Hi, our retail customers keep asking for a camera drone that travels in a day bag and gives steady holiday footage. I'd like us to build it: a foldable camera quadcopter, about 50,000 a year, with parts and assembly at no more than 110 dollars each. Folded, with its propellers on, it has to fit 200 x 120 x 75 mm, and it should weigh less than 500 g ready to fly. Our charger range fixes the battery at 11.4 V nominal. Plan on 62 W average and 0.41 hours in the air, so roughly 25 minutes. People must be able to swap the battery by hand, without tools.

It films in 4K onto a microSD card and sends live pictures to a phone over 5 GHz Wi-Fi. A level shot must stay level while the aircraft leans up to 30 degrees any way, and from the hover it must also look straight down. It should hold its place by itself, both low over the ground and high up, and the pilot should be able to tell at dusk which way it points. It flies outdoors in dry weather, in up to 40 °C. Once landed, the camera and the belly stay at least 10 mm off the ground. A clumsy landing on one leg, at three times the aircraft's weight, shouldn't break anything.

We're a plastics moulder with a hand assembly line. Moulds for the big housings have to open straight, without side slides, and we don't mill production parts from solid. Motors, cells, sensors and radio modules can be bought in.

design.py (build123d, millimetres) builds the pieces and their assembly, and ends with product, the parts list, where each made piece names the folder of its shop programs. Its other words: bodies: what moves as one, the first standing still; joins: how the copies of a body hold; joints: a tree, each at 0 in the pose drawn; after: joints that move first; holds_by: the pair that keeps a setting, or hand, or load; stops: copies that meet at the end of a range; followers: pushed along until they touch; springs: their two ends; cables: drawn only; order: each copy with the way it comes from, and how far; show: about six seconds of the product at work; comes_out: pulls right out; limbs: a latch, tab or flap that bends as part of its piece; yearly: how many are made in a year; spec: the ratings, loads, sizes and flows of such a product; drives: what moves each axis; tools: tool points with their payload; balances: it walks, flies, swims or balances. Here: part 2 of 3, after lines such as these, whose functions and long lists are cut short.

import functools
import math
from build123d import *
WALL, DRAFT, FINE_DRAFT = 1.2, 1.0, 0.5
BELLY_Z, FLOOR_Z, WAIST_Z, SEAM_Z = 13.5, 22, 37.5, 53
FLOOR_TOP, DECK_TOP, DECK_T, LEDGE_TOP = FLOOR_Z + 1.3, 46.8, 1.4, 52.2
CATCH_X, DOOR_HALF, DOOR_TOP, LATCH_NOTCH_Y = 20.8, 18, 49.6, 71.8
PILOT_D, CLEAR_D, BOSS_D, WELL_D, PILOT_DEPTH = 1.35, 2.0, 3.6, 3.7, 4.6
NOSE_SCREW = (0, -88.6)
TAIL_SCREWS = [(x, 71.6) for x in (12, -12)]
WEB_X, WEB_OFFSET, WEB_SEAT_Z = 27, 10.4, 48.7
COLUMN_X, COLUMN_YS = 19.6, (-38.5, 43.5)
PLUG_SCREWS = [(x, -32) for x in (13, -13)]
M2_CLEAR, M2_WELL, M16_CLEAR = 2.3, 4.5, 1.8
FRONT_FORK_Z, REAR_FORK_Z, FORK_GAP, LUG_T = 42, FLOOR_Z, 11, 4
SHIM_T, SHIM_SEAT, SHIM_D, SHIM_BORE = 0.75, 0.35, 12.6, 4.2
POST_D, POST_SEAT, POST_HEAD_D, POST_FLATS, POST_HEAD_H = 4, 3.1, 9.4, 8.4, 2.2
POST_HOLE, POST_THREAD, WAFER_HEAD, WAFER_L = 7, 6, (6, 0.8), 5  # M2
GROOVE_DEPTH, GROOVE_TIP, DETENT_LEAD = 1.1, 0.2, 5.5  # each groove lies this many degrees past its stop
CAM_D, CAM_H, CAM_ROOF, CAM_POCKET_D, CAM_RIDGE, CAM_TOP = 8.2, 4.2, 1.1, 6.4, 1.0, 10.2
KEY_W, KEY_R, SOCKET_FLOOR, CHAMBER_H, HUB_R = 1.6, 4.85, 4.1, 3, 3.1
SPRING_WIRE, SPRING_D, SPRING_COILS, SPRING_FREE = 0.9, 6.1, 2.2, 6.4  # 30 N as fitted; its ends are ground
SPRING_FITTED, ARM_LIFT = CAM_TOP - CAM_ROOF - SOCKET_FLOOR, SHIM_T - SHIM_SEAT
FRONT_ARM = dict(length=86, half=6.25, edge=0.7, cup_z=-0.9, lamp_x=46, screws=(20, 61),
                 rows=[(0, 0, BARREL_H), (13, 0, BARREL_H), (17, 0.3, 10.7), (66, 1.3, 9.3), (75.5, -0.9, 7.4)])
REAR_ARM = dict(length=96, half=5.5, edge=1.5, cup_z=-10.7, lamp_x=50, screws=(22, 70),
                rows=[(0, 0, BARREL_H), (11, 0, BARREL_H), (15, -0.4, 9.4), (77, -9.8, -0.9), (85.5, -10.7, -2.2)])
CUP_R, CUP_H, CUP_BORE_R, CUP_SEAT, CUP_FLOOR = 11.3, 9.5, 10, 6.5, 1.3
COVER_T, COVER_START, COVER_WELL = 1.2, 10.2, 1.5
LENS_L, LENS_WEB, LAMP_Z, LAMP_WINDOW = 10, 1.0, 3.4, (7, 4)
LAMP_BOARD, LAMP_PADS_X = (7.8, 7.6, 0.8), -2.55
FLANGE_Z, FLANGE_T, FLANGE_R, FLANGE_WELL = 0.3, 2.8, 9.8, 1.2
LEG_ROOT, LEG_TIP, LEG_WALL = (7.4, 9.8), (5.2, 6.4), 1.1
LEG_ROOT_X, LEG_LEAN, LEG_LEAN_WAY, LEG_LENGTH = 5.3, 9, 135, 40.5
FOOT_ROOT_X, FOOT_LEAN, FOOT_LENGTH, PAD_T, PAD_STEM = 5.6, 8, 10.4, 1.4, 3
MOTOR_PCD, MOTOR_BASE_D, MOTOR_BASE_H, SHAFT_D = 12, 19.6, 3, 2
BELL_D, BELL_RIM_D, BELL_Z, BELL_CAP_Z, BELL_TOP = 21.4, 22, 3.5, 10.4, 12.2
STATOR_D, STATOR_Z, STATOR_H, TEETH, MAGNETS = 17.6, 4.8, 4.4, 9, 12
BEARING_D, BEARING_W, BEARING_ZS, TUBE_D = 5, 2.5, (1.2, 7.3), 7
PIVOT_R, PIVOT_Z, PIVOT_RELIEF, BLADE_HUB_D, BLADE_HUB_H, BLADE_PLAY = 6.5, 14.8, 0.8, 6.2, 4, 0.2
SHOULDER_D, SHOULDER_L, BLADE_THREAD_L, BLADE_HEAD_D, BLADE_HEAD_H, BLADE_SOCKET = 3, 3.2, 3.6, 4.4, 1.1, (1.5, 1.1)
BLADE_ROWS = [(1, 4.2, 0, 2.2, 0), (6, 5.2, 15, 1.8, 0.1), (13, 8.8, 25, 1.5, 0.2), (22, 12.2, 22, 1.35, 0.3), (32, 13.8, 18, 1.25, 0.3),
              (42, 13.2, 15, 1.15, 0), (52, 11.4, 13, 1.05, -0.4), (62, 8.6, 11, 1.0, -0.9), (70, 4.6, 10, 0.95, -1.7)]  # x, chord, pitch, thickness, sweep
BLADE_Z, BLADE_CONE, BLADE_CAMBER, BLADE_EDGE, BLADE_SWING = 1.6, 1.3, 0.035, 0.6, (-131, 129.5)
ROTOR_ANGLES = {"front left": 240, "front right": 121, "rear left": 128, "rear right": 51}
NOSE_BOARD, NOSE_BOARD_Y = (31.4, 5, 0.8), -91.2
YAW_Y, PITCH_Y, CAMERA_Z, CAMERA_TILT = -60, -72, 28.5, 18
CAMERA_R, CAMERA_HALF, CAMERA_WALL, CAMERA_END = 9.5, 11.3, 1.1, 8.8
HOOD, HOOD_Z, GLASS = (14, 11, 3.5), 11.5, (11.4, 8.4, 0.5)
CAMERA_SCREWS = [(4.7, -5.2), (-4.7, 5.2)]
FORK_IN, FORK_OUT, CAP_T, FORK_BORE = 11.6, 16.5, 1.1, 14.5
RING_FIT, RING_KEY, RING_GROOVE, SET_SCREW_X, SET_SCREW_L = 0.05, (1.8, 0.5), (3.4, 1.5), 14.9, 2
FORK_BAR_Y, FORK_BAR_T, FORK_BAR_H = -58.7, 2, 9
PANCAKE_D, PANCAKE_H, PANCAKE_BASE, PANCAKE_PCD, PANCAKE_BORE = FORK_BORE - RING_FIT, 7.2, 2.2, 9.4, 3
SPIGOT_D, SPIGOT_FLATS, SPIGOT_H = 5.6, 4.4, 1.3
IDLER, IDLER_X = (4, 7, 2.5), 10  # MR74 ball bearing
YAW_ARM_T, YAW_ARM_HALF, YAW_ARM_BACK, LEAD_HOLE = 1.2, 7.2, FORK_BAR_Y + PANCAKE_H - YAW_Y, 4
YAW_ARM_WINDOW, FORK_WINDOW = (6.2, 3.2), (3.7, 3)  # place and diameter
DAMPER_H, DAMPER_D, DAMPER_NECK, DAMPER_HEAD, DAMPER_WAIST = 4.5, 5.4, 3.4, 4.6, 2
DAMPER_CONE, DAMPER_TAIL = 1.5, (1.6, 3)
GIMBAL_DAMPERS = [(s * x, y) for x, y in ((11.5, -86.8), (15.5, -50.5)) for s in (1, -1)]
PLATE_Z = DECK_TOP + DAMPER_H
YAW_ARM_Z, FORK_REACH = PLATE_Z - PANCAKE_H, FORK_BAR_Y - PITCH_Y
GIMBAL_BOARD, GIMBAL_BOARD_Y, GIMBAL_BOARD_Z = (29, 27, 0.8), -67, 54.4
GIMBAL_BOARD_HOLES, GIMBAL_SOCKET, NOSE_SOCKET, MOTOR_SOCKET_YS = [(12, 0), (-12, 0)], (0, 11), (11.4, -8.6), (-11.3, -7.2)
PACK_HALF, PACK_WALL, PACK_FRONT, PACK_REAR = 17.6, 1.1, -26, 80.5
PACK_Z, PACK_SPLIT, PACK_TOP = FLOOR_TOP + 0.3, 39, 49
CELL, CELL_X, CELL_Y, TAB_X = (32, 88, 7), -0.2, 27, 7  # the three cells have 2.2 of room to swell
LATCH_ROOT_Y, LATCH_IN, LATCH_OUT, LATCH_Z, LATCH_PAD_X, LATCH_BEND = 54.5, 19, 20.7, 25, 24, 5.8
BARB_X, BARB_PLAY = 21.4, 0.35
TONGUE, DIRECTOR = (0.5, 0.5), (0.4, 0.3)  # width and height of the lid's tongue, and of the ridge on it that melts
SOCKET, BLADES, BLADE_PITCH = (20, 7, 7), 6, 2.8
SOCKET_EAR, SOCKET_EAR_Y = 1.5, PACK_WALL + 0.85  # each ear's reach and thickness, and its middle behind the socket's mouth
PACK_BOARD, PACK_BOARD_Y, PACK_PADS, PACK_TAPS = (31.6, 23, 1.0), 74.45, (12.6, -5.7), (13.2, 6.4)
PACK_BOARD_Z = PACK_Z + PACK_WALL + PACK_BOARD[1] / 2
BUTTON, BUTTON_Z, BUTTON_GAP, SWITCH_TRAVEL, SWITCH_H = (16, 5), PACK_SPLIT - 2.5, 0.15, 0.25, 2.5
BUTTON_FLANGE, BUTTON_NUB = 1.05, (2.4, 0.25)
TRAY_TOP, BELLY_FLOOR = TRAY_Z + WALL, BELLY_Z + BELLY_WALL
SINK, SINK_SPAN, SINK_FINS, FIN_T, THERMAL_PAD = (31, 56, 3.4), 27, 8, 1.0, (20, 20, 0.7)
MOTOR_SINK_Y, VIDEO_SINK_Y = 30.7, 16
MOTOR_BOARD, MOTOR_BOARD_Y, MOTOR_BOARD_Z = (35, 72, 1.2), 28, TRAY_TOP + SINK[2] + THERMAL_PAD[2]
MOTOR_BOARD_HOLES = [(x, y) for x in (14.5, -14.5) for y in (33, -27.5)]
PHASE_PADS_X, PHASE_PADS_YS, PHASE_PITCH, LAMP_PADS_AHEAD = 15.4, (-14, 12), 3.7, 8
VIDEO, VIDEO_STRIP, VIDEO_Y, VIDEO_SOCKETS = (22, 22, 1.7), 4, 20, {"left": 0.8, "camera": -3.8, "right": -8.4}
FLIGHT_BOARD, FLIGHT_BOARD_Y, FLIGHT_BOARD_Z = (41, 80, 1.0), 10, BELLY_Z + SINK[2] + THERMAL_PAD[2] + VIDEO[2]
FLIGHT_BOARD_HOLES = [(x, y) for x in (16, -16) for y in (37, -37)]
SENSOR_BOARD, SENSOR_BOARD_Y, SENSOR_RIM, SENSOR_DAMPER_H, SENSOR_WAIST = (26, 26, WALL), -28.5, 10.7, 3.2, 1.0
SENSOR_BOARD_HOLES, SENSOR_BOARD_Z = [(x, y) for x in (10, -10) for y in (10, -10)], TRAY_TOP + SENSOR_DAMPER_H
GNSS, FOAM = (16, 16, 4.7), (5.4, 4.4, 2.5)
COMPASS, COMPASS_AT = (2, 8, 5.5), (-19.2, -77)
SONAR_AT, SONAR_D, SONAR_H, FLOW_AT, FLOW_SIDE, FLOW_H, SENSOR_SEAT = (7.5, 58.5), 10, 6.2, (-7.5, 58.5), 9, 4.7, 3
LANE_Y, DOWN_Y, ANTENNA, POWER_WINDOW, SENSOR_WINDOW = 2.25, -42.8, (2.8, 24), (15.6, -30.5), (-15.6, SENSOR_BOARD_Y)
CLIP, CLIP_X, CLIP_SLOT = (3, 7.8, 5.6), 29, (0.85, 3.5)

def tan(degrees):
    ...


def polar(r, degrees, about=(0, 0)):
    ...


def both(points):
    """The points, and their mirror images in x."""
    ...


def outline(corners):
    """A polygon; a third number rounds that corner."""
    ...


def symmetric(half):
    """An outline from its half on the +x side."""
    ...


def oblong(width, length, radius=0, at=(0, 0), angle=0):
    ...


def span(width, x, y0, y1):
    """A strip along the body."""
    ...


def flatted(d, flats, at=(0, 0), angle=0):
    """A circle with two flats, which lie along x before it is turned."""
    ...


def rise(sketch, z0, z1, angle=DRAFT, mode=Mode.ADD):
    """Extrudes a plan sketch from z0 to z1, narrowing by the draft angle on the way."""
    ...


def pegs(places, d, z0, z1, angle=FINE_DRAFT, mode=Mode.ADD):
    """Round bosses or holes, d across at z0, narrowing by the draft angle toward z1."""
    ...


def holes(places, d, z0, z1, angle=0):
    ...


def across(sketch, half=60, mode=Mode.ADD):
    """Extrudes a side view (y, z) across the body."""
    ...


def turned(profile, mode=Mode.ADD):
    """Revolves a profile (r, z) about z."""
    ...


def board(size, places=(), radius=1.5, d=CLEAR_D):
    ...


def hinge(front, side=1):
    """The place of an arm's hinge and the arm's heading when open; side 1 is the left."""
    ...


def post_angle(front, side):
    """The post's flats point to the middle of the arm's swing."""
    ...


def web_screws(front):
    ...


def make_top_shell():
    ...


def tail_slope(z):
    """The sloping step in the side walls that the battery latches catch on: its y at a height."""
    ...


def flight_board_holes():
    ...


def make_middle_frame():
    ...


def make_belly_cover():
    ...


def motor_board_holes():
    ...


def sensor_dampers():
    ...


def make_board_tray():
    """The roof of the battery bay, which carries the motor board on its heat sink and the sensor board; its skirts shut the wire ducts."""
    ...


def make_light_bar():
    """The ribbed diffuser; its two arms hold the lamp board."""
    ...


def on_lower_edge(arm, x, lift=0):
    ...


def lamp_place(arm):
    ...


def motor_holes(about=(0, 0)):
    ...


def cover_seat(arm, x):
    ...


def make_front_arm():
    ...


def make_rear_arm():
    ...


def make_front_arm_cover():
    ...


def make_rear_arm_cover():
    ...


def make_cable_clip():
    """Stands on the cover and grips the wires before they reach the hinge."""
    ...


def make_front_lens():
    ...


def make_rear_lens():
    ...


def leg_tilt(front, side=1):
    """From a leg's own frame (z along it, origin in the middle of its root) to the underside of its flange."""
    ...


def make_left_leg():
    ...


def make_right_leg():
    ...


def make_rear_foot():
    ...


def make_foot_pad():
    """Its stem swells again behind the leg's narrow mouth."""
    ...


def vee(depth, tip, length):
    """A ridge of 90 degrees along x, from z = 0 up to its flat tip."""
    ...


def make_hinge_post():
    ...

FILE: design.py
def make_hinge_cam():
    """Slides in the arm on two keys; z = 0 is its top. The ridge's flanks lie flat on a groove's when the arm is at either stop."""
    tip = GROOVE_TIP + 2 * (FORK_GAP - ARM_LIFT - CAM_TOP + GROOVE_DEPTH - CAM_RIDGE)
    with BuildPart() as part:
        for way, mode in ((1, Mode.ADD), (-1, Mode.INTERSECT)):
            add(vee(CAM_RIDGE, tip, CAM_D + 1), rotation=(0, 0, way * DETENT_LEAD), mode=mode)
        pegs([(0, 0)], CAM_D, 0, CAM_RIDGE, DRAFT, Mode.INTERSECT)
        holes([(0, 0)], POST_D + 1, 0, CAM_RIDGE)
        pegs([(0, 0)], CAM_D, 0, -CAM_H)
        rise(oblong(2 * KEY_R, KEY_W), 0, -CAM_H, FINE_DRAFT)
        holes([(0, 0)], CAM_POCKET_D, -CAM_H, -CAM_ROOF, FINE_DRAFT)
        holes([(0, 0)], POST_D + 0.12, 0, -CAM_ROOF)
    return part.part


def make_hinge_spring():
    with BuildPart() as part:
        pegs([(0, 0)], SPRING_D, 0, SPRING_FITTED, 0)
        holes([(0, 0)], SPRING_D - 2 * SPRING_WIRE, 0, SPRING_FITTED)
    return part.part


def make_hinge_shim():
    """Self-adhesive on one side, and stuck in its lug's recess."""
    with BuildPart() as part:
        pegs([(0, 0)], SHIM_D, 0, SHIM_T, 0)
        holes([(0, 0)], SHIM_BORE, 0, SHIM_T)
    return part.part


# ---------------------------------------------------------------- motors and blades
def make_motor_base():
    with BuildPart() as part:
        pegs([(0, 0)], MOTOR_BASE_D, 0, MOTOR_BASE_H, 0)
        pegs([(0, 0)], TUBE_D, 0, BEARING_ZS[1] + BEARING_W, 0)
        holes([(0, 0)], BEARING_D - 1, 0, BELL_TOP)
        holes([(0, 0)], BEARING_D, 0, BEARING_ZS[0] + BEARING_W)
        holes([(0, 0)], BEARING_D, BEARING_ZS[1], BELL_TOP)
        holes(motor_holes(), 2, 0, MOTOR_BASE_H)  # M2
        holes([polar(MOTOR_PCD / 2, a) for a in (60, 180, 300)], 4.6, 0, MOTOR_BASE_H)
    return part.part


def make_motor_stator():
    """The laminated core with nine teeth."""
    with BuildPart() as part:
        with BuildSketch(Plane.XY.offset(STATOR_Z)):
            Circle(STATOR_D / 2)
            Circle(STATOR_D / 2 - 0.7, mode=Mode.SUBTRACT)
            with PolarLocations(STATOR_D / 2, TEETH, 180 / TEETH):
                Rectangle(3, 1.4, mode=Mode.SUBTRACT)
            with PolarLocations(6.3, TEETH):
                Rectangle(4.2, 1.4)
            Circle(TUBE_D / 2 + 1)
            Circle(TUBE_D / 2, mode=Mode.SUBTRACT)
        extrude(amount=STATOR_H)
    return part.part


def make_motor_winding():
    """Nine coils, joined by their end turns."""
    with BuildPart() as part:
        with BuildPart(mode=Mode.PRIVATE) as coil:
            with BuildSketch(Plane.YZ.offset(4.6)):
                with Locations((0, STATOR_Z + STATOR_H / 2)):
                    RectangleRounded(3.1, STATOR_H + 2, 1.2)
                    Rectangle(1.4, STATOR_H, mode=Mode.SUBTRACT)
            extrude(amount=3.3)
        with PolarLocations(0, TEETH):
            add(coil.part)
        turned([(4.3, STATOR_Z - 0.8), (5.2, STATOR_Z - 0.8), (5.2, STATOR_Z - 0.2), (4.3, STATOR_Z - 0.2)])
    return part.part


def make_motor_bearing():
    """2 x 5 x 2.5, shielded."""
    with BuildPart() as part:
        pegs([(0, 0)], BEARING_D, 0, BEARING_W, 0)
        holes([(0, 0)], SHAFT_D + 0.04, 0, BEARING_W)
    return part.part


def make_motor_bell():
    """The spoked cap, flux ring and shaft with its retaining clip."""
    ring, clip_z = BELL_D / 2, BEARING_ZS[0] - 0.05
    with BuildPart() as part:
        turned([(ring - 0.6, BELL_Z), (ring, BELL_Z), (ring, BELL_CAP_Z - 0.6), (ring - 0.25, BELL_CAP_Z - 0.3), (BELL_RIM_D / 2, BELL_CAP_Z), (BELL_RIM_D / 2, BELL_TOP - 0.9),
                (BELL_RIM_D / 2 - 1.1, BELL_TOP), (2.7, BELL_TOP), (2.7, PIVOT_Z + 2.2), (2.4, PIVOT_Z + 2.5), (0, PIVOT_Z + 2.5), (0, 0.2), (SHAFT_D / 2, 0.2),
                (SHAFT_D / 2, clip_z - 0.4), (1.7, clip_z - 0.4), (1.7, clip_z), (SHAFT_D / 2, clip_z), (SHAFT_D / 2, BEARING_ZS[1] + BEARING_W + 0.05),
                (1.7, BEARING_ZS[1] + BEARING_W + 0.05), (1.7, BELL_CAP_Z + 0.5), (ring - 0.6, BELL_CAP_Z + 0.5)])
        for a in (52, 128, 232, 308):
            window = [(*polar(3.7, a + (8 if a % 180 < 90 else -8)), 0.5), (*polar(9.3, a - 28), 1), (*polar(9.6, a), 6), (*polar(9.3, a + 28), 1)]
            rise(outline(window), BELL_CAP_Z, BELL_TOP + 1, 0, Mode.SUBTRACT)
        pivots = both([(PIVOT_R, 0)])
        pegs(pivots, 4.6, BELL_CAP_Z, PIVOT_Z, 0)
        holes(pivots, 2, BELL_CAP_Z, PIVOT_Z)  # M2
        holes(pivots, 2.2, PIVOT_Z, PIVOT_Z - PIVOT_RELIEF)  # clears the run-out of the screw's thread
    return part.part


def make_motor_magnets():
    """Twelve magnets in their spacer ring."""
    outer, inner = BELL_D / 2 - 0.6, STATOR_D / 2 + 0.25
    with BuildPart() as part:
        turned([(inner, STATOR_Z - 0.6), (outer, STATOR_Z - 0.6), (outer, STATOR_Z + STATOR_H + 0.3), (inner, STATOR_Z + STATOR_H + 0.3)])
        with Locations((0, 0, STATOR_Z + STATOR_H)), PolarLocations(inner, MAGNETS):
            Box(3, 0.7, 2 * STATOR_H, mode=Mode.SUBTRACT)
    return part.part


def chord_point(row, along, lift=0):
    """A point (y, z) of a blade section: along is 1 at the leading edge and -1 at the trailing one."""
    x, chord, pitch, _, sweep = row
    y, z = polar(along * chord / 2, pitch, (sweep, BLADE_Z + BLADE_CONE * (x / BLADE_ROWS[-1][0]) ** 1.5))
    return y, z + lift / math.cos(math.radians(pitch))


def make_ccw_blade():
    """Turns anticlockwise seen from above; the origin is on its pivot."""
    with BuildPart() as part:
        for row in BLADE_ROWS:
            x, chord, _, thick, _ = row
            camber = BLADE_CAMBER * chord * (x > BLADE_HUB_D / 2)
            with BuildSketch(Plane.YZ.offset(x)):
                with BuildLine():
                    for face in (1, -1):
                        Spline(chord_point(row, 1, face * BLADE_EDGE / 2), chord_point(row, 0.2, camber + face * thick / 2), chord_point(row, -1, face * BLADE_EDGE / 2))
                        Line(chord_point(row, face, BLADE_EDGE / 2), chord_point(row, face, -BLADE_EDGE / 2))
                make_face()
        loft()
        turned([(0, 0), (BLADE_HUB_D / 2 - 0.3, 0), (BLADE_HUB_D / 2, 0.3), (BLADE_HUB_D / 2, BLADE_HUB_H), (0, BLADE_HUB_H)])
        holes([(0, 0)], SHOULDER_D + BLADE_PLAY, 0, BLADE_HUB_H)
        holes([(0, 0)], BLADE_HEAD_D + 0.3, SHOULDER_L - BLADE_PLAY, BLADE_HUB_H)
    return part.part


def make_cw_blade():
    with BuildPart() as part:
        add(mirror(make_ccw_blade(), Plane.XZ, mode=Mode.PRIVATE))
    return part.part


def make_blade_screw():
    """M2 shoulder screw, fitted with liquid thread lock; z = 0 is the face that seats on the bell."""
    top, head = SHOULDER_L + BLADE_HEAD_H, BLADE_HEAD_D / 2
    with BuildPart() as part:
        turned([(0, -BLADE_THREAD_L), (0.75, -BLADE_THREAD_L), (1, 0.25 - BLADE_THREAD_L), (1, 0), (SHOULDER_D / 2, 0), (SHOULDER_D / 2, SHOULDER_L),
                (head, SHOULDER_L), (head, top - 0.3), (head - 0.3, top), (0, top)])
        with BuildSketch(Plane.XY.offset(top)):
            RegularPolygon(BLADE_SOCKET[0] / 2, 6, major_radius=False)
        extrude(amount=-BLADE_SOCKET[1], mode=Mode.SUBTRACT)
    return part.part


# ---------------------------------------------------------------- gimbal
def pancake_holes(about=(0, 0), angle=0):
    return [polar(PANCAKE_PCD / 2, angle + a, about) for a in (0, 180)]


def make_gimbal_stator():
    """Base, windings and bearing tube of a gimbal motor, with its Hall sensors."""
    with BuildPart() as part:
        bore, rim = PANCAKE_BORE / 2 + 0.55, PANCAKE_D / 2
        turned([(bore, 0), (rim, 0), (rim, PANCAKE_BASE - 0.3), (rim - 0.3, PANCAKE_BASE), (5.4, PANCAKE_BASE), (5.4, PANCAKE_H - 2.4), (bore, PANCAKE_H - 2.4)])
        holes(pancake_holes(), 1.6, 0, 3.4)  # M1.6
    return part.part


def make_gimbal_rotor():
    """Bell, magnet ring and hollow shaft of a gimbal motor, with a flatted spigot."""
    bell, shaft, roof = FORK_BORE / 2 - 0.3, PANCAKE_BORE / 2 + 0.5, PANCAKE_H - 2.2
    with BuildPart() as part:
        turned([(0, 0.3), (shaft, 0.3), (shaft, roof), (5.6, roof), (5.6, PANCAKE_BASE + 0.3), (bell, PANCAKE_BASE + 0.3), (bell, PANCAKE_H), (0, PANCAKE_H)])
        rise(flatted(SPIGOT_D, SPIGOT_FLATS), PANCAKE_H, PANCAKE_H + SPIGOT_H, 0)
        chamfer(part.edges().group_by(Axis.Z)[-1], 0.3)
        holes([(0, 0)], PANCAKE_BORE, 0, PANCAKE_H + SPIGOT_H)
        holes(pancake_holes(), 1.6, roof, PANCAKE_H)  # M1.6
    return part.part


def gimbal_board_holes():
    return [(x, GIMBAL_BOARD_Y + y) for x, y in GIMBAL_BOARD_HOLES]


def make_gimbal_plate():
    """Rides on the four dampers, and carries the yaw motor and the gimbal board."""
    top, (front, rear) = PLATE_Z + WALL, GIMBAL_DAMPERS[::2]
    with BuildPart() as part:
        rise(symmetric([(6, YAW_Y - 10, 2), (6, front[1] + 3, 4), (front[0] - 3.3, front[1] - 3.3, 3), (front[0] + 3.3, front[1] - 3.3, 3), (front[0] + 3.3, rear[1] - 8, 4),
                        (rear[0] + 3.3, rear[1] - 3, 2), (rear[0] + 3.3, rear[1] + 3.3, 3), (rear[0] - 4, rear[1] + 3.3, 2), (8, rear[1] - 0.5, 2)]), PLATE_Z, top)
        holes(GIMBAL_DAMPERS, DAMPER_NECK, PLATE_Z, top)
        holes(pancake_holes((0, YAW_Y)), M16_CLEAR, PLATE_Z, top)
        rise(oblong(LEAD_HOLE + 0.6, 2 * LEAD_HOLE + 1, 2, (0, YAW_Y)), PLATE_Z, top, 0, Mode.SUBTRACT)
        pegs(gimbal_board_holes(), BOSS_D, top, GIMBAL_BOARD_Z)
        pegs(gimbal_board_holes(), BOSS_D, PLATE_Z, PLATE_Z - 1.4)
        holes(gimbal_board_holes(), PILOT_D, GIMBAL_BOARD_Z, PLATE_Z - 1.4)
    return part.part


def damper(height, waist):
    """z = 0 is the face that it stands on. Each head is drawn through its hole by a cone and a tail."""
    seat, back = height / 2, height / 2 + WALL
    half = [(waist / 2, seat - 1.1), (DAMPER_D / 2, seat - 0.6), (DAMPER_D / 2, seat), (DAMPER_NECK / 2, seat), (DAMPER_NECK / 2, back), (DAMPER_HEAD / 2, back), (DAMPER_HEAD / 2, back + 0.3),
            (DAMPER_TAIL[0] / 2, back + DAMPER_CONE), (DAMPER_TAIL[0] / 2, back + DAMPER_CONE + DAMPER_TAIL[1]), (0, back + DAMPER_CONE + DAMPER_TAIL[1])]
    with BuildPart() as part:
        turned([(r, seat + z) for r, z in half] + [(r, seat - z) for r, z in half[::-1]])
    return part.part


def make_damper():
    """Its waist tunes the gimbal to about 55 Hz, well under the rotors' 130."""
    return damper(DAMPER_H, DAMPER_WAIST)


def make_sensor_damper():
    """Its waist tunes the sensor board to about 65 Hz. Its lower head is pushed through the tray by its cone, and has no tail that would touch the battery."""
    with BuildPart() as part:
        add(damper(SENSOR_DAMPER_H, SENSOR_WAIST))
        split(bisect_by=Plane.XY.offset(-WALL - 1))
    return part.part


def make_yaw_arm():
    """An angle of sheet; the origin is on the yaw axis, on the face that meets the rotor."""
    back, drop, t = YAW_ARM_BACK, YAW_ARM_Z - CAMERA_Z, YAW_ARM_T
    with BuildPart() as part:
        across(outline([(-YAW_ARM_HALF, 0), (back + t, 0, 2 * t), (back + t, -drop - YAW_ARM_HALF), (back, -drop - YAW_ARM_HALF), (back, -t, t), (-YAW_ARM_HALF, -t)]), YAW_ARM_HALF)
        fillet(part.edges().filter_by(Axis.Z).group_by(Axis.Y)[0] + part.edges().filter_by(Axis.Y).group_by(Axis.Z)[0], YAW_ARM_HALF - 1)
        rise(flatted(SPIGOT_D + 0.1, SPIGOT_FLATS + 0.1), 0, -t, 0, Mode.SUBTRACT)
        holes(pancake_holes(), M16_CLEAR, 0, -t)
        with BuildSketch(Plane.XZ.offset(-back)):
            with Locations(pancake_holes((0, -drop))):
                Circle(M16_CLEAR / 2)
            with Locations((0, -drop)):
                Circle(LEAD_HOLE / 2)
            with Locations((0, -YAW_ARM_WINDOW[0])):
                Circle(YAW_ARM_WINDOW[1] / 2)
        extrude(amount=-t, mode=Mode.SUBTRACT)
    return part.part


def ring_core(side):
    """A ring's cored hole, the notch for its cap's key, and the groove and window that take the leads from under the cap to the roll shaft."""
    with BuildPart() as part:
        pegs([(0, FORK_REACH)], FORK_BORE - 0.4, 0, FORK_IN - FORK_OUT - 0.3, 4)
        pegs([(0, FORK_WINDOW[0])], FORK_WINDOW[1] + 0.2, 0, FORK_IN - FORK_OUT - 1.3, 2)
        rise(span(RING_GROOVE[0], 0, -1, FORK_REACH - 1), 0, -RING_GROOVE[1], 10)
        rise(span(RING_KEY[0] + 0.2, 0, FORK_REACH, FORK_REACH + CAMERA_R - 1), 0, -RING_KEY[1] - 0.1, 10)
    return Plane((side * FORK_OUT, 0, 0), x_dir=(0, side, 0), z_dir=(side, 0, 0)) * part.part


def fork_side():
    reach = FORK_REACH
    with BuildSketch() as sketch:
        with BuildLine():
            Polyline((-CAMERA_R, reach), (-CAMERA_R + 0.4, reach - 3), (-FORK_BAR_H / 2, 0), (FORK_BAR_H / 2, 0), (CAMERA_R - 0.4, reach - 3), (CAMERA_R, reach))
            ThreePointArc((CAMERA_R, reach), (0, reach + CAMERA_R), (-CAMERA_R, reach))
        make_face()
    return sketch.sketch


def fork_casting():
    """The roll fork before it is bored; z runs forward along the roll axis from the rotor's face."""
    reach = FORK_REACH
    with BuildPart() as part:
        across(fork_side(), FORK_OUT)
        lean = (reach + CAMERA_R) * tan(DRAFT)
        extrude(Plane.XZ * symmetric([(FORK_IN, FORK_BAR_T, 1.2), (FORK_IN + lean, reach + CAMERA_R + 1)]), 20, both=True, mode=Mode.SUBTRACT)
        for side in (1, -1):
            extrude(Plane.XZ * outline([(side * FORK_OUT, 3.2), (side * FORK_OUT, 0), (side * (FORK_OUT - 2.4), 0)]), 20, both=True, mode=Mode.SUBTRACT)
        pegs([(0, 0)], FORK_BORE - 0.5, FORK_BAR_T, 0, 3)
        rise(flatted(SPIGOT_D + 0.3, SPIGOT_FLATS + 0.3), FORK_BAR_T, 0, 3, Mode.SUBTRACT)
        for side in (1, -1):
            add(ring_core(side), mode=Mode.SUBTRACT)
    return part.part


def make_roll_fork():
    with BuildPart() as part:
        add(fork_casting())
        with Locations((0, 0, FORK_REACH)):
            Cylinder(FORK_BORE / 2, 2 * FORK_OUT, rotation=(0, 90, 0), mode=Mode.SUBTRACT)
        holes(pancake_holes(), M16_CLEAR, 0, FORK_BAR_T)
        with Locations(both([(SET_SCREW_X, -CAMERA_R, FORK_REACH)])):  # M1.6, for a set screw under each ring
            Cylinder(0.8, CAMERA_R, rotation=(90, 0, 0), mode=Mode.SUBTRACT)
    return part.part


def end_cap(spigot):
    """Shuts a ring of the fork. It stops on the ring's end, which is z = 0, and a key under its rim clocks it."""
    with BuildPart() as part:
        turned([(0, CAP_T), (CAMERA_R - 0.6, CAP_T), (CAMERA_R, CAP_T - 0.6), (CAMERA_R, 0), (PANCAKE_D / 2, 0), (PANCAKE_D / 2, 0.3 - spigot), (PANCAKE_D / 2 - 0.3, -spigot), (0, -spigot)])
        rise(span(RING_KEY[0], 0, 1.2 - CAMERA_R, 1 - PANCAKE_D / 2), 0, -RING_KEY[1], 10)
    return part.part


def make_motor_cap():
    """Bonded to the back of the pitch motor, which its two pegs clock."""
    spigot = FORK_OUT - CAMERA_END - PANCAKE_H
    with BuildPart() as part:
        add(end_cap(spigot))
        pegs(pancake_holes(), 1.2, -spigot, -spigot - 1.2, 2)
    return part.part


def make_idler_cap():
    """Carries the pin for the idler bearing. Its weight in zinc balances the pitch motor about the roll axis."""
    spigot, shoulder = 2.6, IDLER_X - FORK_OUT
    with BuildPart() as part:
        add(end_cap(spigot))
        holes([(0, 0)], FORK_BORE - 2.8, -spigot, -0.5, 4)
        pegs([(0, 0)], IDLER[0] + 1.3, 0, shoulder, DRAFT)
        pegs([(0, 0)], IDLER[0] - 0.03, shoulder, shoulder - IDLER[2], 0)
        chamfer(part.edges().group_by(Axis.Z)[0], 0.3)
        rise(span(2.2, 0, -0.8, CAMERA_R + 1), shoulder - IDLER[2], 0, DRAFT, Mode.SUBTRACT)  # slot for the camera's leads
    return part.part


def camera_room(way, inset):
    """The hollow of a camera half, between its end walls."""
    with BuildPart() as part:
        Cylinder(CAMERA_R - inset, 2 * CAMERA_HALF, rotation=(0, 90, 0))
        rise(oblong(2 * (CAMERA_END - inset) - 0.9, 30, at=(0.45, 0)), 0, way * 12, FINE_DRAFT, Mode.INTERSECT)
        if way > 0:
            rise(oblong(HOOD[0] - 2 * inset + 0.5, HOOD[1] - 2 * inset + 0.5, HOOD[2] - inset), 0, HOOD_Z - inset - GLASS[2], 1.3)
    return part.part


def camera_half(way):
    """x is the pitch axis and z the line of sight; way 1 is the front half."""
    with BuildPart() as part:
        Cylinder(CAMERA_R, 2 * CAMERA_HALF, rotation=(0, 90, 0))
        chamfer(part.edges().filter_by(GeomType.CIRCLE), 0.3)
        rise(oblong(2 * CAMERA_HALF, 30), 0, way * 12, FINE_DRAFT, Mode.INTERSECT)
        if way > 0:
            rise(oblong(HOOD[0] + 0.5, HOOD[1] + 0.5, HOOD[2]), 0, HOOD_Z, 1.3)
            fillet(part.edges().group_by(Axis.Z)[-1], 0.5)
        add(camera_room(way, CAMERA_WALL), mode=Mode.SUBTRACT)
        # skirts over the pitch rotor and the idler; the two halves clamp the rotor's flats and the idler's outer ring
        for side, end in ((1, CAMERA_END), (-1, CAMERA_END + 0.6)):
            with BuildPart(mode=Mode.SUBTRACT):
                Cylinder(CAMERA_R - CAMERA_WALL, 40, rotation=(0, 90, 0))
                rise(oblong(10, 30, at=(side * (end + 5), 0)), 0, way * 12, FINE_DRAFT, Mode.INTERSECT)
        extrude(Plane.YZ * flatted(SPIGOT_D + 0.06, SPIGOT_FLATS - 0.03), CAMERA_END + 1, mode=Mode.SUBTRACT)
        with BuildPart():
            root, face = way * HOOD_Z, 0 if way > 0 else -1
            pegs(CAMERA_SCREWS, BOSS_D + 0.1 if way > 0 else WELL_D + 2.3, root, face)
            for x, y in CAMERA_SCREWS:
                rise(oblong(3.4, 2.6 if way > 0 else 5, at=(x + math.copysign(1.9, x), y)), root, face, FINE_DRAFT)
            add(camera_room(way, CAMERA_WALL / 2), mode=Mode.INTERSECT)
        with Locations((-IDLER_X, 0, 0)):  # the idler's seat, with a shoulder for its outer ring
            Cylinder(IDLER[1] / 2 - 0.015, 2 * IDLER[2], rotation=(0, 90, 0), mode=Mode.SUBTRACT)
            Cylinder(IDLER[1] / 2 - 0.6, 2 * IDLER[2] + 2, rotation=(0, 90, 0), mode=Mode.SUBTRACT)
        if way > 0:
            holes(CAMERA_SCREWS, PILOT_D, 0, PILOT_DEPTH - 0.6)
            rise(oblong(GLASS[0] + 0.2, GLASS[1] + 0.2, HOOD[2] - 1.2), HOOD_Z, HOOD_Z - GLASS[2], 0, Mode.SUBTRACT)
            holes([(0, 0)], 7.2, HOOD_Z, HOOD_Z - 3)
        else:
            holes(CAMERA_SCREWS, WELL_D, -CAMERA_R, -2.1, FINE_DRAFT)
            holes(CAMERA_SCREWS, CLEAR_D, -3, 0)
    return part.part


def make_camera_front():
    return camera_half(1)


def make_camera_back():
    return camera_half(-1)


def make_camera_module():
    """Sensor board with its inertial sensor, holder and M7 lens."""
    with BuildPart() as part:
        rise(oblong(12.8, 14.4, 1), -1, 0, 0)
        holes(CAMERA_SCREWS, CLEAR_D, -1, 0)
        turned([(0, 0), (4.1, 0), (4.1, 5), (3.4, 5), (3.4, HOOD_Z - 0.7), (2.4, HOOD_Z - 0.7), (1.6, HOOD_Z - 1.5), (0, HOOD_Z - 1.1)])
    return part.part


def make_lens_window():
    with BuildPart() as part:
        rise(oblong(*GLASS[:2], HOOD[2] - 1.3), 0, GLASS[2], 0)
    return part.part


def make_idler_outer_ring():
    with BuildPart() as part:
        pegs([(0, 0)], IDLER[1], 0, IDLER[2], 0)
        holes([(0, 0)], IDLER[0] + 1.3, 0, IDLER[2])
    return part.part


def make_idler_inner_ring():
    with BuildPart() as part:
        pegs([(0, 0)], IDLER[0] + 1.2, 0, IDLER[2], 0)
        holes([(0, 0)], IDLER[0], 0, IDLER[2])
    return part.part


# ---------------------------------------------------------------- battery
def pack_plan(inset=0):
    return oblong(2 * (PACK_HALF - inset), PACK_REAR - PACK_FRONT - 2 * inset, 2.2 - inset, (0, (PACK_FRONT + PACK_REAR) / 2))


def pack_tub(z, inset=0):
    """Half of the pack's case, from its split to the floor or lid at z; with an inset, the room inside."""
    way = math.copysign(1, z - PACK_SPLIT)
    with BuildPart() as part:
        rise(pack_plan(inset), PACK_SPLIT, z - way * inset, FINE_DRAFT)
        if not inset:
            fillet(part.edges().group_by(Axis.Z)[0 if way < 0 else -1], 1.2)
    return part.part


def pack_notches(mode, angle=3):
    """For the socket and the button."""
    rise(oblong(SOCKET[0] + 0.9, 3.6, at=(0, PACK_FRONT - 0.1)), PACK_SPLIT, PACK_SPLIT - SOCKET[2], angle, mode)
    rise(oblong(BUTTON[0] + 0.7, 3.6, at=(0, PACK_REAR)), PACK_SPLIT, PACK_SPLIT - BUTTON[1] - 0.1, angle, mode)


def make_battery_case():
    """The lower half, with a springy latch on each side."""
    floor, barb_y = PACK_Z + PACK_WALL, tail_slope(LATCH_Z) - BARB_PLAY
    with BuildPart() as part:
        add(pack_tub(PACK_Z))
        for side in (1, -1):
            arm = [(PACK_HALF - 0.8, LATCH_ROOT_Y - 1.8), (LATCH_OUT, LATCH_ROOT_Y - 1.8, 1.5), (LATCH_OUT, LATCH_NOTCH_Y + 0.7),
                   (LATCH_PAD_X, LATCH_NOTCH_Y + 0.7, 0.8), (LATCH_PAD_X, PACK_REAR - 3.4, 1.5), (LATCH_OUT + 1.2, PACK_REAR - 1, 1),
                   (LATCH_OUT - 0.4, PACK_REAR - 1, 0.5), (LATCH_IN, barb_y), (LATCH_IN, LATCH_ROOT_Y, 0.6), (PACK_HALF - 0.8, LATCH_ROOT_Y)]
            rise(outline([(side * x, *rest) for x, *rest in arm]), PACK_SPLIT, LATCH_Z, FINE_DRAFT)
            with BuildPart():  # the barb: a ramp in front, and a back that lies along the frame's step
                barb = [(LATCH_OUT - 0.3, barb_y - 5), (BARB_X, barb_y - 1), (BARB_X, barb_y + 3), (LATCH_OUT - 0.3, barb_y + 3)]
                rise(outline([(side * x, y) for x, y in barb]), PACK_SPLIT, LATCH_Z, FINE_DRAFT)
                across(outline([(0, LATCH_Z), *((tail_slope(z) - BARB_PLAY, z) for z in (LATCH_Z, PACK_SPLIT)), (0, PACK_SPLIT)]), mode=Mode.INTERSECT)
        add(pack_tub(PACK_Z, PACK_WALL), mode=Mode.SUBTRACT)
        # ribs that hold the socket, the cells and the board
        socket_z, inner = PACK_SPLIT - SOCKET[2], PACK_HALF - PACK_WALL
        ear_x, ear_back = (SOCKET[0] + SOCKET_EAR) / 2, PACK_FRONT + SOCKET_EAR_Y + SOCKET_EAR / 2 + 0.05
        for side in (1, -1):
            rise(oblong(1, SOCKET[1] + 0.6, at=(side * 6, PACK_FRONT + SOCKET[1] / 2 + 0.8)), floor, socket_z, FINE_DRAFT)
            for front, top in ((PACK_FRONT + PACK_WALL / 2, socket_z), (ear_back, PACK_SPLIT)):  # from the front wall under the socket's ear, and up behind it
                rise(span(PACK_WALL, side * ear_x, front, CELL_Y - CELL[1] / 2 - 0.5), floor, top, FINE_DRAFT)
            for y in (PACK_BOARD_Y - 0.65, PACK_BOARD_Y + PACK_BOARD[2] + 0.65):
                rise(oblong(2, 1.2, at=(side * (inner - 0.45), y)), floor, PACK_SPLIT, FINE_DRAFT)
        rise(pack_plan(PACK_WALL - TONGUE[0] - 0.05), PACK_SPLIT, PACK_SPLIT - TONGUE[1], mode=Mode.SUBTRACT)  # step for the lid's tongue
        pack_notches(Mode.SUBTRACT)
    return part.part


def make_battery_lid():
    """Welded ultrasonically all round: the ridge on its tongue melts into the case's step."""
    tip, middle = PACK_SPLIT - TONGUE[1], PACK_WALL - TONGUE[0] / 2
    with BuildPart() as part:
        add(pack_tub(PACK_TOP))
        add(pack_tub(PACK_TOP, PACK_WALL), mode=Mode.SUBTRACT)
        for (width, height), z, angle in ((TONGUE, PACK_SPLIT, DRAFT), (DIRECTOR, tip, 30)):
            with BuildPart():
                rise(pack_plan(middle - width / 2), z, z - height, angle)
                rise(pack_plan(middle + width / 2), z, z - height, -angle, Mode.SUBTRACT)
        pack_notches(Mode.SUBTRACT, -3)
    return part.part


def make_power_button():
    """Button and light pipe in one, with a nub that meets the switch wherever it is pressed; z runs rearward from the inside of the case."""
    with BuildPart() as part:
        rise(oblong(BUTTON[0] + 3, BUTTON[1] + 2.4, 1), 0, -BUTTON_FLANGE, 2)
        pegs([(0, 0)], BUTTON_NUB[0], -BUTTON_FLANGE, -BUTTON_FLANGE - BUTTON_NUB[1], 2)
        rise(oblong(BUTTON[0], BUTTON[1] - 0.2, 0.6), 0, PACK_WALL + 0.2, 2)
    return part.part

def make_switch_body():
    with BuildPart() as part:
        rise(oblong(5.2, 5.2, 0.4), 0, SWITCH_H - SWITCH_TRAVEL, 0)
        holes([(0, 0)], 2.1, SWITCH_H, 1)
    return part.part


def make_switch_plunger():
    with BuildPart() as part:
        pegs([(0, 0)], 2, 1 + SWITCH_TRAVEL, SWITCH_H, 0)
    return part.part


def make_cell():
    with BuildPart() as part:
        rise(oblong(*CELL[:2], 1), 0, CELL[2], 0)
    return part.part


def blade_slots():
    return [((k - (BLADES - 1) / 2) * BLADE_PITCH, 0) for k in range(BLADES)]


def make_battery_socket():
    """y = 0 is its mouth, where each slot flares by 0.5 to take its blade."""
    with BuildPart() as part:
        rise(oblong(*SOCKET[:2], at=(0, SOCKET[1] / 2)), 0, SOCKET[2], 0)
        rise(oblong(SOCKET[0] + 2 * SOCKET_EAR, SOCKET_EAR, at=(0, SOCKET_EAR_Y)), 0, SOCKET[2], 0)
        for x, _ in blade_slots():
            rise(Pos(x, 0) * symmetric([(0.85, 0), (0.35, 0.9), (0.35, 6)]), 0.8, SOCKET[2] - 0.8, 0, Mode.SUBTRACT)
    return part.part


def make_battery_plug():
    """y = 0 is the face that its pointed blades stand on."""
    ears = [(x, y - PACK_FRONT + 0.5) for x, y in PLUG_SCREWS]
    with BuildPart() as part:
        rise(oblong(SOCKET[0], 8, at=(0, -4)), 0, SOCKET[2], 0)
        rise(oblong(2 * ears[0][0] + 4.4, 4.4, 2, (0, ears[0][1])), 0, WALL, 0)
        holes(ears, CLEAR_D, 0, WALL)
        for x, _ in blade_slots():
            rise(Pos(x, 0) * symmetric([(0.3, 0), (0.3, 5), (0.1, 5.8)]), 1.4, SOCKET[2] - 1.4, 0)
    return part.part


# ---------------------------------------------------------------- boards and modules
def make_motor_board():
    return board(MOTOR_BOARD, MOTOR_BOARD_HOLES)


def make_flight_board():
    return board(FLIGHT_BOARD, FLIGHT_BOARD_HOLES)


def make_sensor_board():
    return board(SENSOR_BOARD, SENSOR_BOARD_HOLES, d=DAMPER_NECK)


def make_gimbal_board():
    return board(GIMBAL_BOARD, GIMBAL_BOARD_HOLES)


def make_battery_board():
    return board(PACK_BOARD, radius=0.8)


def make_nose_board():
    return board(NOSE_BOARD, radius=0.5)


def make_lamp_board():
    return board(LAMP_BOARD, radius=0.5)


def make_satellite_module():
    with BuildPart() as part:
        rise(oblong(*GNSS[:2], 0.5), 0, 0.8, 0)
        rise(oblong(GNSS[0] - 1, GNSS[1] - 1, 1.5), 0.8, GNSS[2], 0)
    return part.part


def make_barometer_foam():
    """Keeps draughts and light off the barometer."""
    with BuildPart() as part:
        rise(oblong(*FOAM[:2], 0.5), 0, FOAM[2], 0)
        rise(oblong(FOAM[0] - 2, FOAM[1] - 1.6), 0, FOAM[2] / 2, 0, Mode.SUBTRACT)
    return part.part


def make_compass():
    with BuildPart() as part:
        rise(oblong(*COMPASS[:2]), 0, COMPASS[2], 0)
    return part.part


def make_video_module():
    """z = 0 is the top of its can. On the strip ahead of the can stand the sockets for the camera's lead and the two antennas."""
    strip, socket_y = VIDEO[2] - 0.6, -(VIDEO[1] + VIDEO_STRIP) / 2
    with BuildPart() as part:
        rise(oblong(*VIDEO[:2], 0.5), 0, VIDEO[2], 0)
        rise(span(VIDEO[0], 0, -VIDEO[1] / 2 - VIDEO_STRIP, 0), strip, VIDEO[2], 0)
        rise(oblong(6, 2.4, at=(VIDEO_SOCKETS["camera"], socket_y)), strip, 0.1, 0)
        pegs([(VIDEO_SOCKETS[side], socket_y) for side in ("left", "right")], 2, strip, 0.1, 0)
    return part.part


def make_thermal_pad():
    with BuildPart() as part:
        rise(oblong(*THERMAL_PAD[:2]), 0, THERMAL_PAD[2], 0)
    return part.part


def sink_section():
    """Corners (x, z) of the heat sink's profile, fins downward."""
    half, pitch, root = SINK[0] / 2, (SINK_SPAN - FIN_T) / (SINK_FINS - 1), SINK[2] - FIN_T
    fins = [corner for k in range(SINK_FINS) for x in [k * pitch - SINK_SPAN / 2] for corner in ((x, root), (x, 0), (x + FIN_T, 0), (x + FIN_T, root))]
    return [(-half, SINK[2]), (-half, root), *fins, (half, root), (half, SINK[2])]


def make_heat_sink():
    with BuildPart() as part:
        extrude(Plane.XZ * outline(sink_section()), SINK[1] / 2, both=True)
    return part.part


def make_sonar():
    with BuildPart() as part:
        pegs([(0, 0)], SONAR_D, 0, SONAR_H, 0)
        holes([(0, 0)], SONAR_D - 2.4, 0, 0.5)
    return part.part


def make_flow_camera():
    with BuildPart() as part:
        rise(oblong(FLOW_SIDE, FLOW_SIDE, 0.3), 0, FLOW_H, 0)
        pegs([(0, 0)], 5, 0, -0.8, 0)
    return part.part


def make_antenna():
    with BuildPart() as part:
        pegs([(0, 0)], ANTENNA[0], 0, ANTENNA[1], 0)
    return part.part


# ---------------------------------------------------------------- screws
def pan_screw(d, length, head_d, head_h, point):
    with BuildPart() as part:
        turned([(0, -length), (d / 2 - point[0], -length), (d / 2, point[1] - length), (d / 2, 0), (head_d / 2, 0), (head_d / 2, head_h * 0.45), (head_d * 0.32, head_h), (0, head_h)])
        for angle in (0, 90):
            rise(oblong(head_d * 0.52, 0.4, angle=angle), head_h, head_h * 0.35, 0, Mode.SUBTRACT)
    return part.part


def make_board_screw():
    return pan_screw(1.7, 4, 3.2, 1.4, (0.7, 1.36))


def make_shell_screw():
    return pan_screw(1.7, 5, 3.2, 1.4, (0.7, 1.36))


def make_hull_screw():
    return pan_screw(1.7, 6, 3.2, 1.4, (0.7, 1.36))


def make_short_screw():
    return pan_screw(2, 6, 4, 1.6, (0.25, 0.25))


def make_long_screw():
    return pan_screw(2, 8, 4, 1.6, (0.25, 0.25))


def make_hinge_screw():
    """Tightens on the end of the hinge post; its wide head only keeps the post in its lug."""
    return pan_screw(2, WAFER_L, *WAFER_HEAD, (0.25, 0.25))


def make_set_screw():
    """z = 0 is its outer end."""
    with BuildPart() as part:
        turned([(0, 0), (0.8, 0), (0.8, 0.2 - SET_SCREW_L), (0.6, -SET_SCREW_L), (0, -SET_SCREW_L)])
        with BuildSketch():
            RegularPolygon(0.35, 6, major_radius=False)
        extrude(amount=-0.8, mode=Mode.SUBTRACT)
    return part.part


def make_gimbal_screw():
    return pan_screw(1.6, 3, 3.2, 1.3, (0.2, 0.2))


def make_fork_screw():
    return pan_screw(1.6, 4, 3.2, 1.3, (0.2, 0.2))


# ---------------------------------------------------------------- places
ARMS = {"front left": (True, 1), "front right": (True, -1), "rear left": (False, 1), "rear right": (False, -1)}
FRONTS, REARS = list(ARMS)[:2], list(ARMS)[2:]
CLOCKWISE, ANTICLOCKWISE = ["front left", "rear right"], ["front right", "rear left"]
FLIP = Rot(180, 0, 0)


def sizes_of(arm):
    return FRONT_ARM if ARMS[arm][0] else REAR_ARM


def spin(arm):
    return -1 if arm in CLOCKWISE else 1


def fork_at(arm):
    """On the lower lug, turned like the open arm."""
    (x, y), heading = hinge(*ARMS[arm])
    return Pos(x, y, FRONT_FORK_Z if ARMS[arm][0] else REAR_FORK_Z) * Rot(0, 0, heading)


def arm_at(arm):
    return fork_at(arm) * Pos(0, 0, ARM_LIFT)


def post_at(arm):
    return Pos(fork_at(arm).position) * Pos(0, 0, FORK_GAP) * Rot(0, 0, post_angle(*ARMS[arm]))


def cup_at(arm, z):
    return arm_at(arm) * Pos(sizes_of(arm)["length"], 0, sizes_of(arm)["cup_z"] + z)


def motor_at(arm):
    return cup_at(arm, CUP_SEAT)


def rotor_at(arm):
    return Pos(motor_at(arm).position) * Rot(0, 0, ROTOR_ANGLES[arm])


def pivots_at(arm):
    return [rotor_at(arm) * Rot(0, 0, a) * Pos(PIVOT_R, 0, PIVOT_Z) for a in (0, 180)]


def leg_at(arm):
    return cup_at(arm, FLANGE_Z) * leg_tilt(*ARMS[arm])


def antenna_at(arm):
    """Glued along the leg's inner wall."""
    taper, foot = (LEG_ROOT[0] - LEG_TIP[0]) / 2 / LEG_LENGTH, PAD_STEM + 1
    return leg_at(arm) * Pos((ANTENNA[0] - LEG_TIP[0]) / 2 + LEG_WALL - taper * foot + 0.02, 0, foot - LEG_LENGTH) * Rot(0, -math.degrees(math.atan(taper)), 0)


def lamp_at(arm):
    return arm_at(arm) * lamp_place(sizes_of(arm))


PITCH_AT = Pos(0, PITCH_Y, CAMERA_Z)
CAMERA_AT = PITCH_AT * Rot(90 + CAMERA_TILT, 0, 0)
FORK_AT = Pos(0, FORK_BAR_Y, CAMERA_Z) * Rot(90, 0, 0)
YAW_ARM_AT = Pos(0, YAW_Y, YAW_ARM_Z)
YAW_MOTOR_AT = Pos(0, YAW_Y, PLATE_Z) * FLIP
ROLL_MOTOR_AT = FORK_AT * Pos(0, 0, -PANCAKE_H)
PITCH_STATOR_AT = PITCH_AT * Pos(CAMERA_END + PANCAKE_H, 0, 0) * Rot(0, -90, 0)
PITCH_ROTOR_AT = CAMERA_AT * Pos(CAMERA_END + PANCAKE_H, 0, 0) * Rot(0, -90, 0) * Rot(0, 0, 90)
IDLER_AT = PITCH_AT * Pos(-IDLER_X, 0, 0) * Rot(0, 90, 0)
SWITCH_AT = Pos(0, PACK_BOARD_Y + PACK_BOARD[2], BUTTON_Z) * Rot(-90, 0, 0)
PLUG_Z, SENSOR_TOP = PACK_SPLIT - SOCKET[2], SENSOR_BOARD_Z + SENSOR_BOARD[2]

if __name__ == "__main__":
    shell_screw, hull_screw, short_screw, long_screw = make_shell_screw(), make_hull_screw(), make_short_screw(), make_long_screw()
    gimbal_screw, fork_screw, board_screw, hinge_screw, set_screw = make_gimbal_screw(), make_fork_screw(), make_board_screw(), make_hinge_screw(), make_set_screw()
    front_arm, rear_arm, front_cover, rear_cover = make_front_arm(), make_rear_arm(), make_front_arm_cover(), make_rear_arm_cover()
    front_lens, rear_lens, lamp_board, clip = make_front_lens(), make_rear_lens(), make_lamp_board(), make_cable_clip()
    foot, pad, antenna = make_rear_foot(), make_foot_pad(), make_antenna()
    post, cam, spring, shim = make_hinge_post(), make_hinge_cam(), make_hinge_spring(), make_hinge_shim()
    base, stator, winding, bearing, bell, magnets = make_motor_base(), make_motor_stator(), make_motor_winding(), make_motor_bearing(), make_motor_bell(), make_motor_magnets()
    cw_blade, ccw_blade, blade_screw = make_cw_blade(), make_ccw_blade(), make_blade_screw()
    gimbal_stator, gimbal_rotor, gimbal_damper, sensor_damper = make_gimbal_stator(), make_gimbal_rotor(), make_damper(), make_sensor_damper()
    cell, heat_sink, thermal_pad = make_cell(), make_heat_sink(), make_thermal_pad()
    assembly = Compound(children=[
        Pos(0, 0, 0) * make_middle_frame(),  # Middle frame-1
        Pos(0, 0, 0) * make_top_shell(),  # Top shell-1
        Pos(0, 0, 0) * make_belly_cover(),  # Belly cover-1
        Pos(0, 0, 0) * make_board_tray(),  # Board tray-1
        Pos(0, 0, 0) * make_light_bar(),  # Light bar-1
        *[Pos(x, y, z) * FLIP * hull_screw for places, z in (([NOSE_SCREW], DECK_TOP - DECK_T), (web_screws(True), WEB_SEAT_Z - WALL), (TAIL_SCREWS, LEDGE_TOP - WALL)) for x, y in places],  # Top screw
        *[Pos(x, y, FLOOR_Z - WALL) * FLIP * hull_screw for x, y in both([(COLUMN_X, COLUMN_YS[0])]) + web_screws(False)],  # Belly screw
        *[Pos(x, y, TRAY_TOP) * shell_screw for x, y in both([(COLUMN_X, y) for y in COLUMN_YS])],  # Tray screw
        *[arm_at(a) * front_arm for a in FRONTS],  # Front arm
        *[arm_at(a) * rear_arm for a in REARS],  # Rear arm
        *[arm_at(a) * front_cover for a in FRONTS],  # Front arm cover
        *[arm_at(a) * rear_cover for a in REARS],  # Rear arm cover
        *[arm_at(a) * Pos(x, 0, cover_seat(sizes_of(a), x) - COVER_T) * FLIP * shell_screw for a in ARMS for x in sizes_of(a)["screws"]],  # Cover screw
        *[arm_at(a) * on_lower_edge(sizes_of(a), CLIP_X, COVER_T) * clip for a in ARMS],  # Cable clip
        *[lamp_at(a) * front_lens for a in FRONTS],  # Front lens
        *[lamp_at(a) * rear_lens for a in REARS],  # Rear lens
        *[lamp_at(a) * Pos(0, 0, LAMP_Z + LAMP_BOARD[2]) * FLIP * lamp_board for a in ARMS],  # Lamp board
        leg_at("front left") * make_left_leg(),  # Left leg-1
        leg_at("front right") * make_right_leg(),  # Right leg-1
        *[leg_at(a) * foot for a in REARS],  # Rear foot
        *[leg_at(a) * Pos(0, 0, -LEG_LENGTH if a in FRONTS else -FOOT_LENGTH) * pad for a in ARMS],  # Foot pad
        *[antenna_at(a) * antenna for a in FRONTS],  # Antenna
        *[post_at(a) * post for a in ARMS],  # Hinge post
        *[arm_at(a) * Pos(0, 0, CAM_TOP) * cam for a in ARMS],  # Hinge cam
        *[arm_at(a) * Pos(0, 0, SOCKET_FLOOR) * spring for a in ARMS],  # Hinge spring
        *[fork_at(a) * Pos(0, 0, -SHIM_SEAT) * shim for a in ARMS],  # Hinge shim
        *[fork_at(a) * Pos(0, 0, -POST_SEAT) * FLIP * hinge_screw for a in ARMS],  # Hinge screw
        *[motor_at(a) * base for a in ARMS],  # Motor base
        *[motor_at(a) * stator for a in ARMS],  # Motor stator
        *[motor_at(a) * winding for a in ARMS],  # Motor winding
        *[motor_at(a) * Pos(0, 0, z) * bearing for a in ARMS for z in BEARING_ZS],  # Motor bearing
        *[rotor_at(a) * bell for a in ARMS],  # Motor bell
        *[rotor_at(a) * magnets for a in ARMS],  # Motor magnets
        *[cup_at(a, FLANGE_Z + FLANGE_T) * Pos(*motor_holes()[0], 0) * FLIP * short_screw for a in ARMS],  # Motor screw
        *[cup_at(a, FLANGE_Z + FLANGE_WELL) * Pos(x, y, 0) * FLIP * long_screw for a in ARMS for x, y in motor_holes()[1:]],  # Leg screw
        *[place * cw_blade for a in CLOCKWISE for place in pivots_at(a)],  # CW propeller blade
        *[place * ccw_blade for a in ANTICLOCKWISE for place in pivots_at(a)],  # CCW propeller blade
        *[place * blade_screw for a in ARMS for place in pivots_at(a)],  # Blade screw
        Pos(0, 0, 0) * make_gimbal_plate(),  # Gimbal plate-1
        *[Pos(x, y, DECK_TOP) * gimbal_damper for x, y in GIMBAL_DAMPERS],  # Damper
        *[place * gimbal_stator for place in (YAW_MOTOR_AT, ROLL_MOTOR_AT, PITCH_STATOR_AT)],  # Gimbal stator
        *[place * gimbal_rotor for place in (YAW_MOTOR_AT, ROLL_MOTOR_AT, PITCH_ROTOR_AT)],  # Gimbal rotor
        YAW_ARM_AT * make_yaw_arm(),  # Yaw arm-1
        FORK_AT * make_roll_fork(),  # Roll fork-1
        *[place * Pos(x, y, 0) * gimbal_screw for place in (YAW_MOTOR_AT * Pos(0, 0, -WALL) * FLIP, YAW_MOTOR_AT * Pos(0, 0, PANCAKE_H + YAW_ARM_T), ROLL_MOTOR_AT * Pos(0, 0, -YAW_ARM_T) * FLIP) for x, y in pancake_holes()],  # Gimbal screw
        *[FORK_AT * Pos(x, y, FORK_BAR_T) * fork_screw for x, y in pancake_holes()],  # Fork screw
        PITCH_AT * Pos(FORK_OUT, 0, 0) * Rot(0, 90, 0) * make_motor_cap(),  # Motor cap-1
        PITCH_AT * Pos(-FORK_OUT, 0, 0) * Rot(0, -90, 0) * make_idler_cap(),  # Idler cap-1
        *[PITCH_AT * Pos(x, 0, -PANCAKE_D / 2 - SET_SCREW_L) * FLIP * set_screw for x in (SET_SCREW_X, -SET_SCREW_X)],  # Ring screw
        IDLER_AT * make_idler_inner_ring(),  # Idler inner ring-1
        IDLER_AT * make_idler_outer_ring(),  # Idler outer ring-1
        CAMERA_AT * make_camera_front(),  # Camera front-1
        CAMERA_AT * make_camera_back(),  # Camera back-1
        CAMERA_AT * make_camera_module(),  # Camera module-1
        CAMERA_AT * Pos(0, 0, HOOD_Z - GLASS[2]) * make_lens_window(),  # Lens window-1
        *[CAMERA_AT * Pos(x, y, -2.1) * FLIP * shell_screw for x, y in CAMERA_SCREWS],  # Camera screw
        Pos(0, GIMBAL_BOARD_Y, GIMBAL_BOARD_Z) * make_gimbal_board(),  # Gimbal board-1
        Pos(0, MOTOR_BOARD_Y, MOTOR_BOARD_Z) * make_motor_board(),  # Motor board-1
        Pos(0, FLIGHT_BOARD_Y, FLIGHT_BOARD_Z + FLIGHT_BOARD[2]) * Rot(0, 180, 0) * make_flight_board(),  # Flight board-1
        Pos(0, NOSE_BOARD_Y, DECK_TOP + NOSE_BOARD[1] / 2) * Rot(90, 0, 0) * make_nose_board(),  # Nose board-1
        *[Pos(x, y, GIMBAL_BOARD_Z + GIMBAL_BOARD[2]) * shell_screw for x, y in gimbal_board_holes()],  # Gimbal board screw
        *[Pos(x, y, MOTOR_BOARD_Z + MOTOR_BOARD[2]) * shell_screw for x, y in motor_board_holes()],  # Motor board screw
        *[Pos(x, y, FLIGHT_BOARD_Z) * FLIP * board_screw for x, y in flight_board_holes()],  # Flight board screw
        *[Pos(x, y, TRAY_TOP) * sensor_damper for x, y in sensor_dampers()],  # Sensor damper
        Pos(0, SENSOR_BOARD_Y, SENSOR_BOARD_Z) * make_sensor_board(),  # Sensor board-1
        Pos(0, SENSOR_BOARD_Y, SENSOR_TOP) * make_satellite_module(),  # Satellite module-1
        Pos(0, SENSOR_BOARD_Y + SENSOR_RIM, SENSOR_TOP) * make_barometer_foam(),  # Barometer foam-1
        Pos(*COMPASS_AT, DECK_TOP) * make_compass(),  # Compass-1
        Pos(0, VIDEO_Y, FLIGHT_BOARD_Z - VIDEO[2]) * make_video_module(),  # Video module-1
        *[Pos(0, y, z) * heat_sink for y, z in ((VIDEO_SINK_Y, BELLY_Z), (MOTOR_SINK_Y, TRAY_TOP))],  # Heat sink
        *[Pos(0, y, z + SINK[2]) * thermal_pad for y, z in ((VIDEO_Y, BELLY_Z), *((MOTOR_BOARD_Y + y, TRAY_TOP) for y in PHASE_PADS_YS))],  # Thermal pad
        Pos(*SONAR_AT, BELLY_FLOOR) * make_sonar(),  # Sonar-1
        Pos(*FLOW_AT, BELLY_FLOOR) * make_flow_camera(),  # Flow camera-1
        Pos(0, PACK_FRONT - 0.5, PLUG_Z) * make_battery_plug(),  # Battery plug-1
        *[Pos(x, y, PLUG_Z + WALL) * shell_screw for x, y in PLUG_SCREWS],  # Plug screw
        Pos(0, 0, 0) * make_battery_case(),  # Battery case-1
        Pos(0, 0, DIRECTOR[1]) * make_battery_lid(),  # Battery lid-1
        Pos(0, PACK_FRONT, PLUG_Z) * make_battery_socket(),  # Battery socket-1
        *[Pos(CELL_X, CELL_Y, PACK_Z + PACK_WALL + k * CELL[2]) * cell for k in range(3)],  # Battery cell
        Pos(0, PACK_BOARD_Y, PACK_BOARD_Z) * Rot(-90, 0, 0) * make_battery_board(),  # Battery board-1
        Pos(0, PACK_REAR - PACK_WALL, BUTTON_Z) * Rot(-90, 0, 0) * make_power_button(),  # Power button-1
        SWITCH_AT * make_switch_body(),  # Switch body-1
        SWITCH_AT * make_switch_plunger(),  # Switch plunger-1
    ])


# ---------------------------------------------------------------- cables
def point(place, *local):
    return [round(v, 3) for v in (place * Pos(*local or (0, 0, 0))).position]


def way_of(place, *local):
    return [round(b - a, 4) for a, b in zip(place.position, (place * Pos(*local)).position)]


def fold_way(arm):
    return ARMS[arm][1] * (1 if ARMS[arm][0] else -1)


def on(body, *corners, place=Pos()):
    return [(body, point(place, *corner)) for corner in corners]
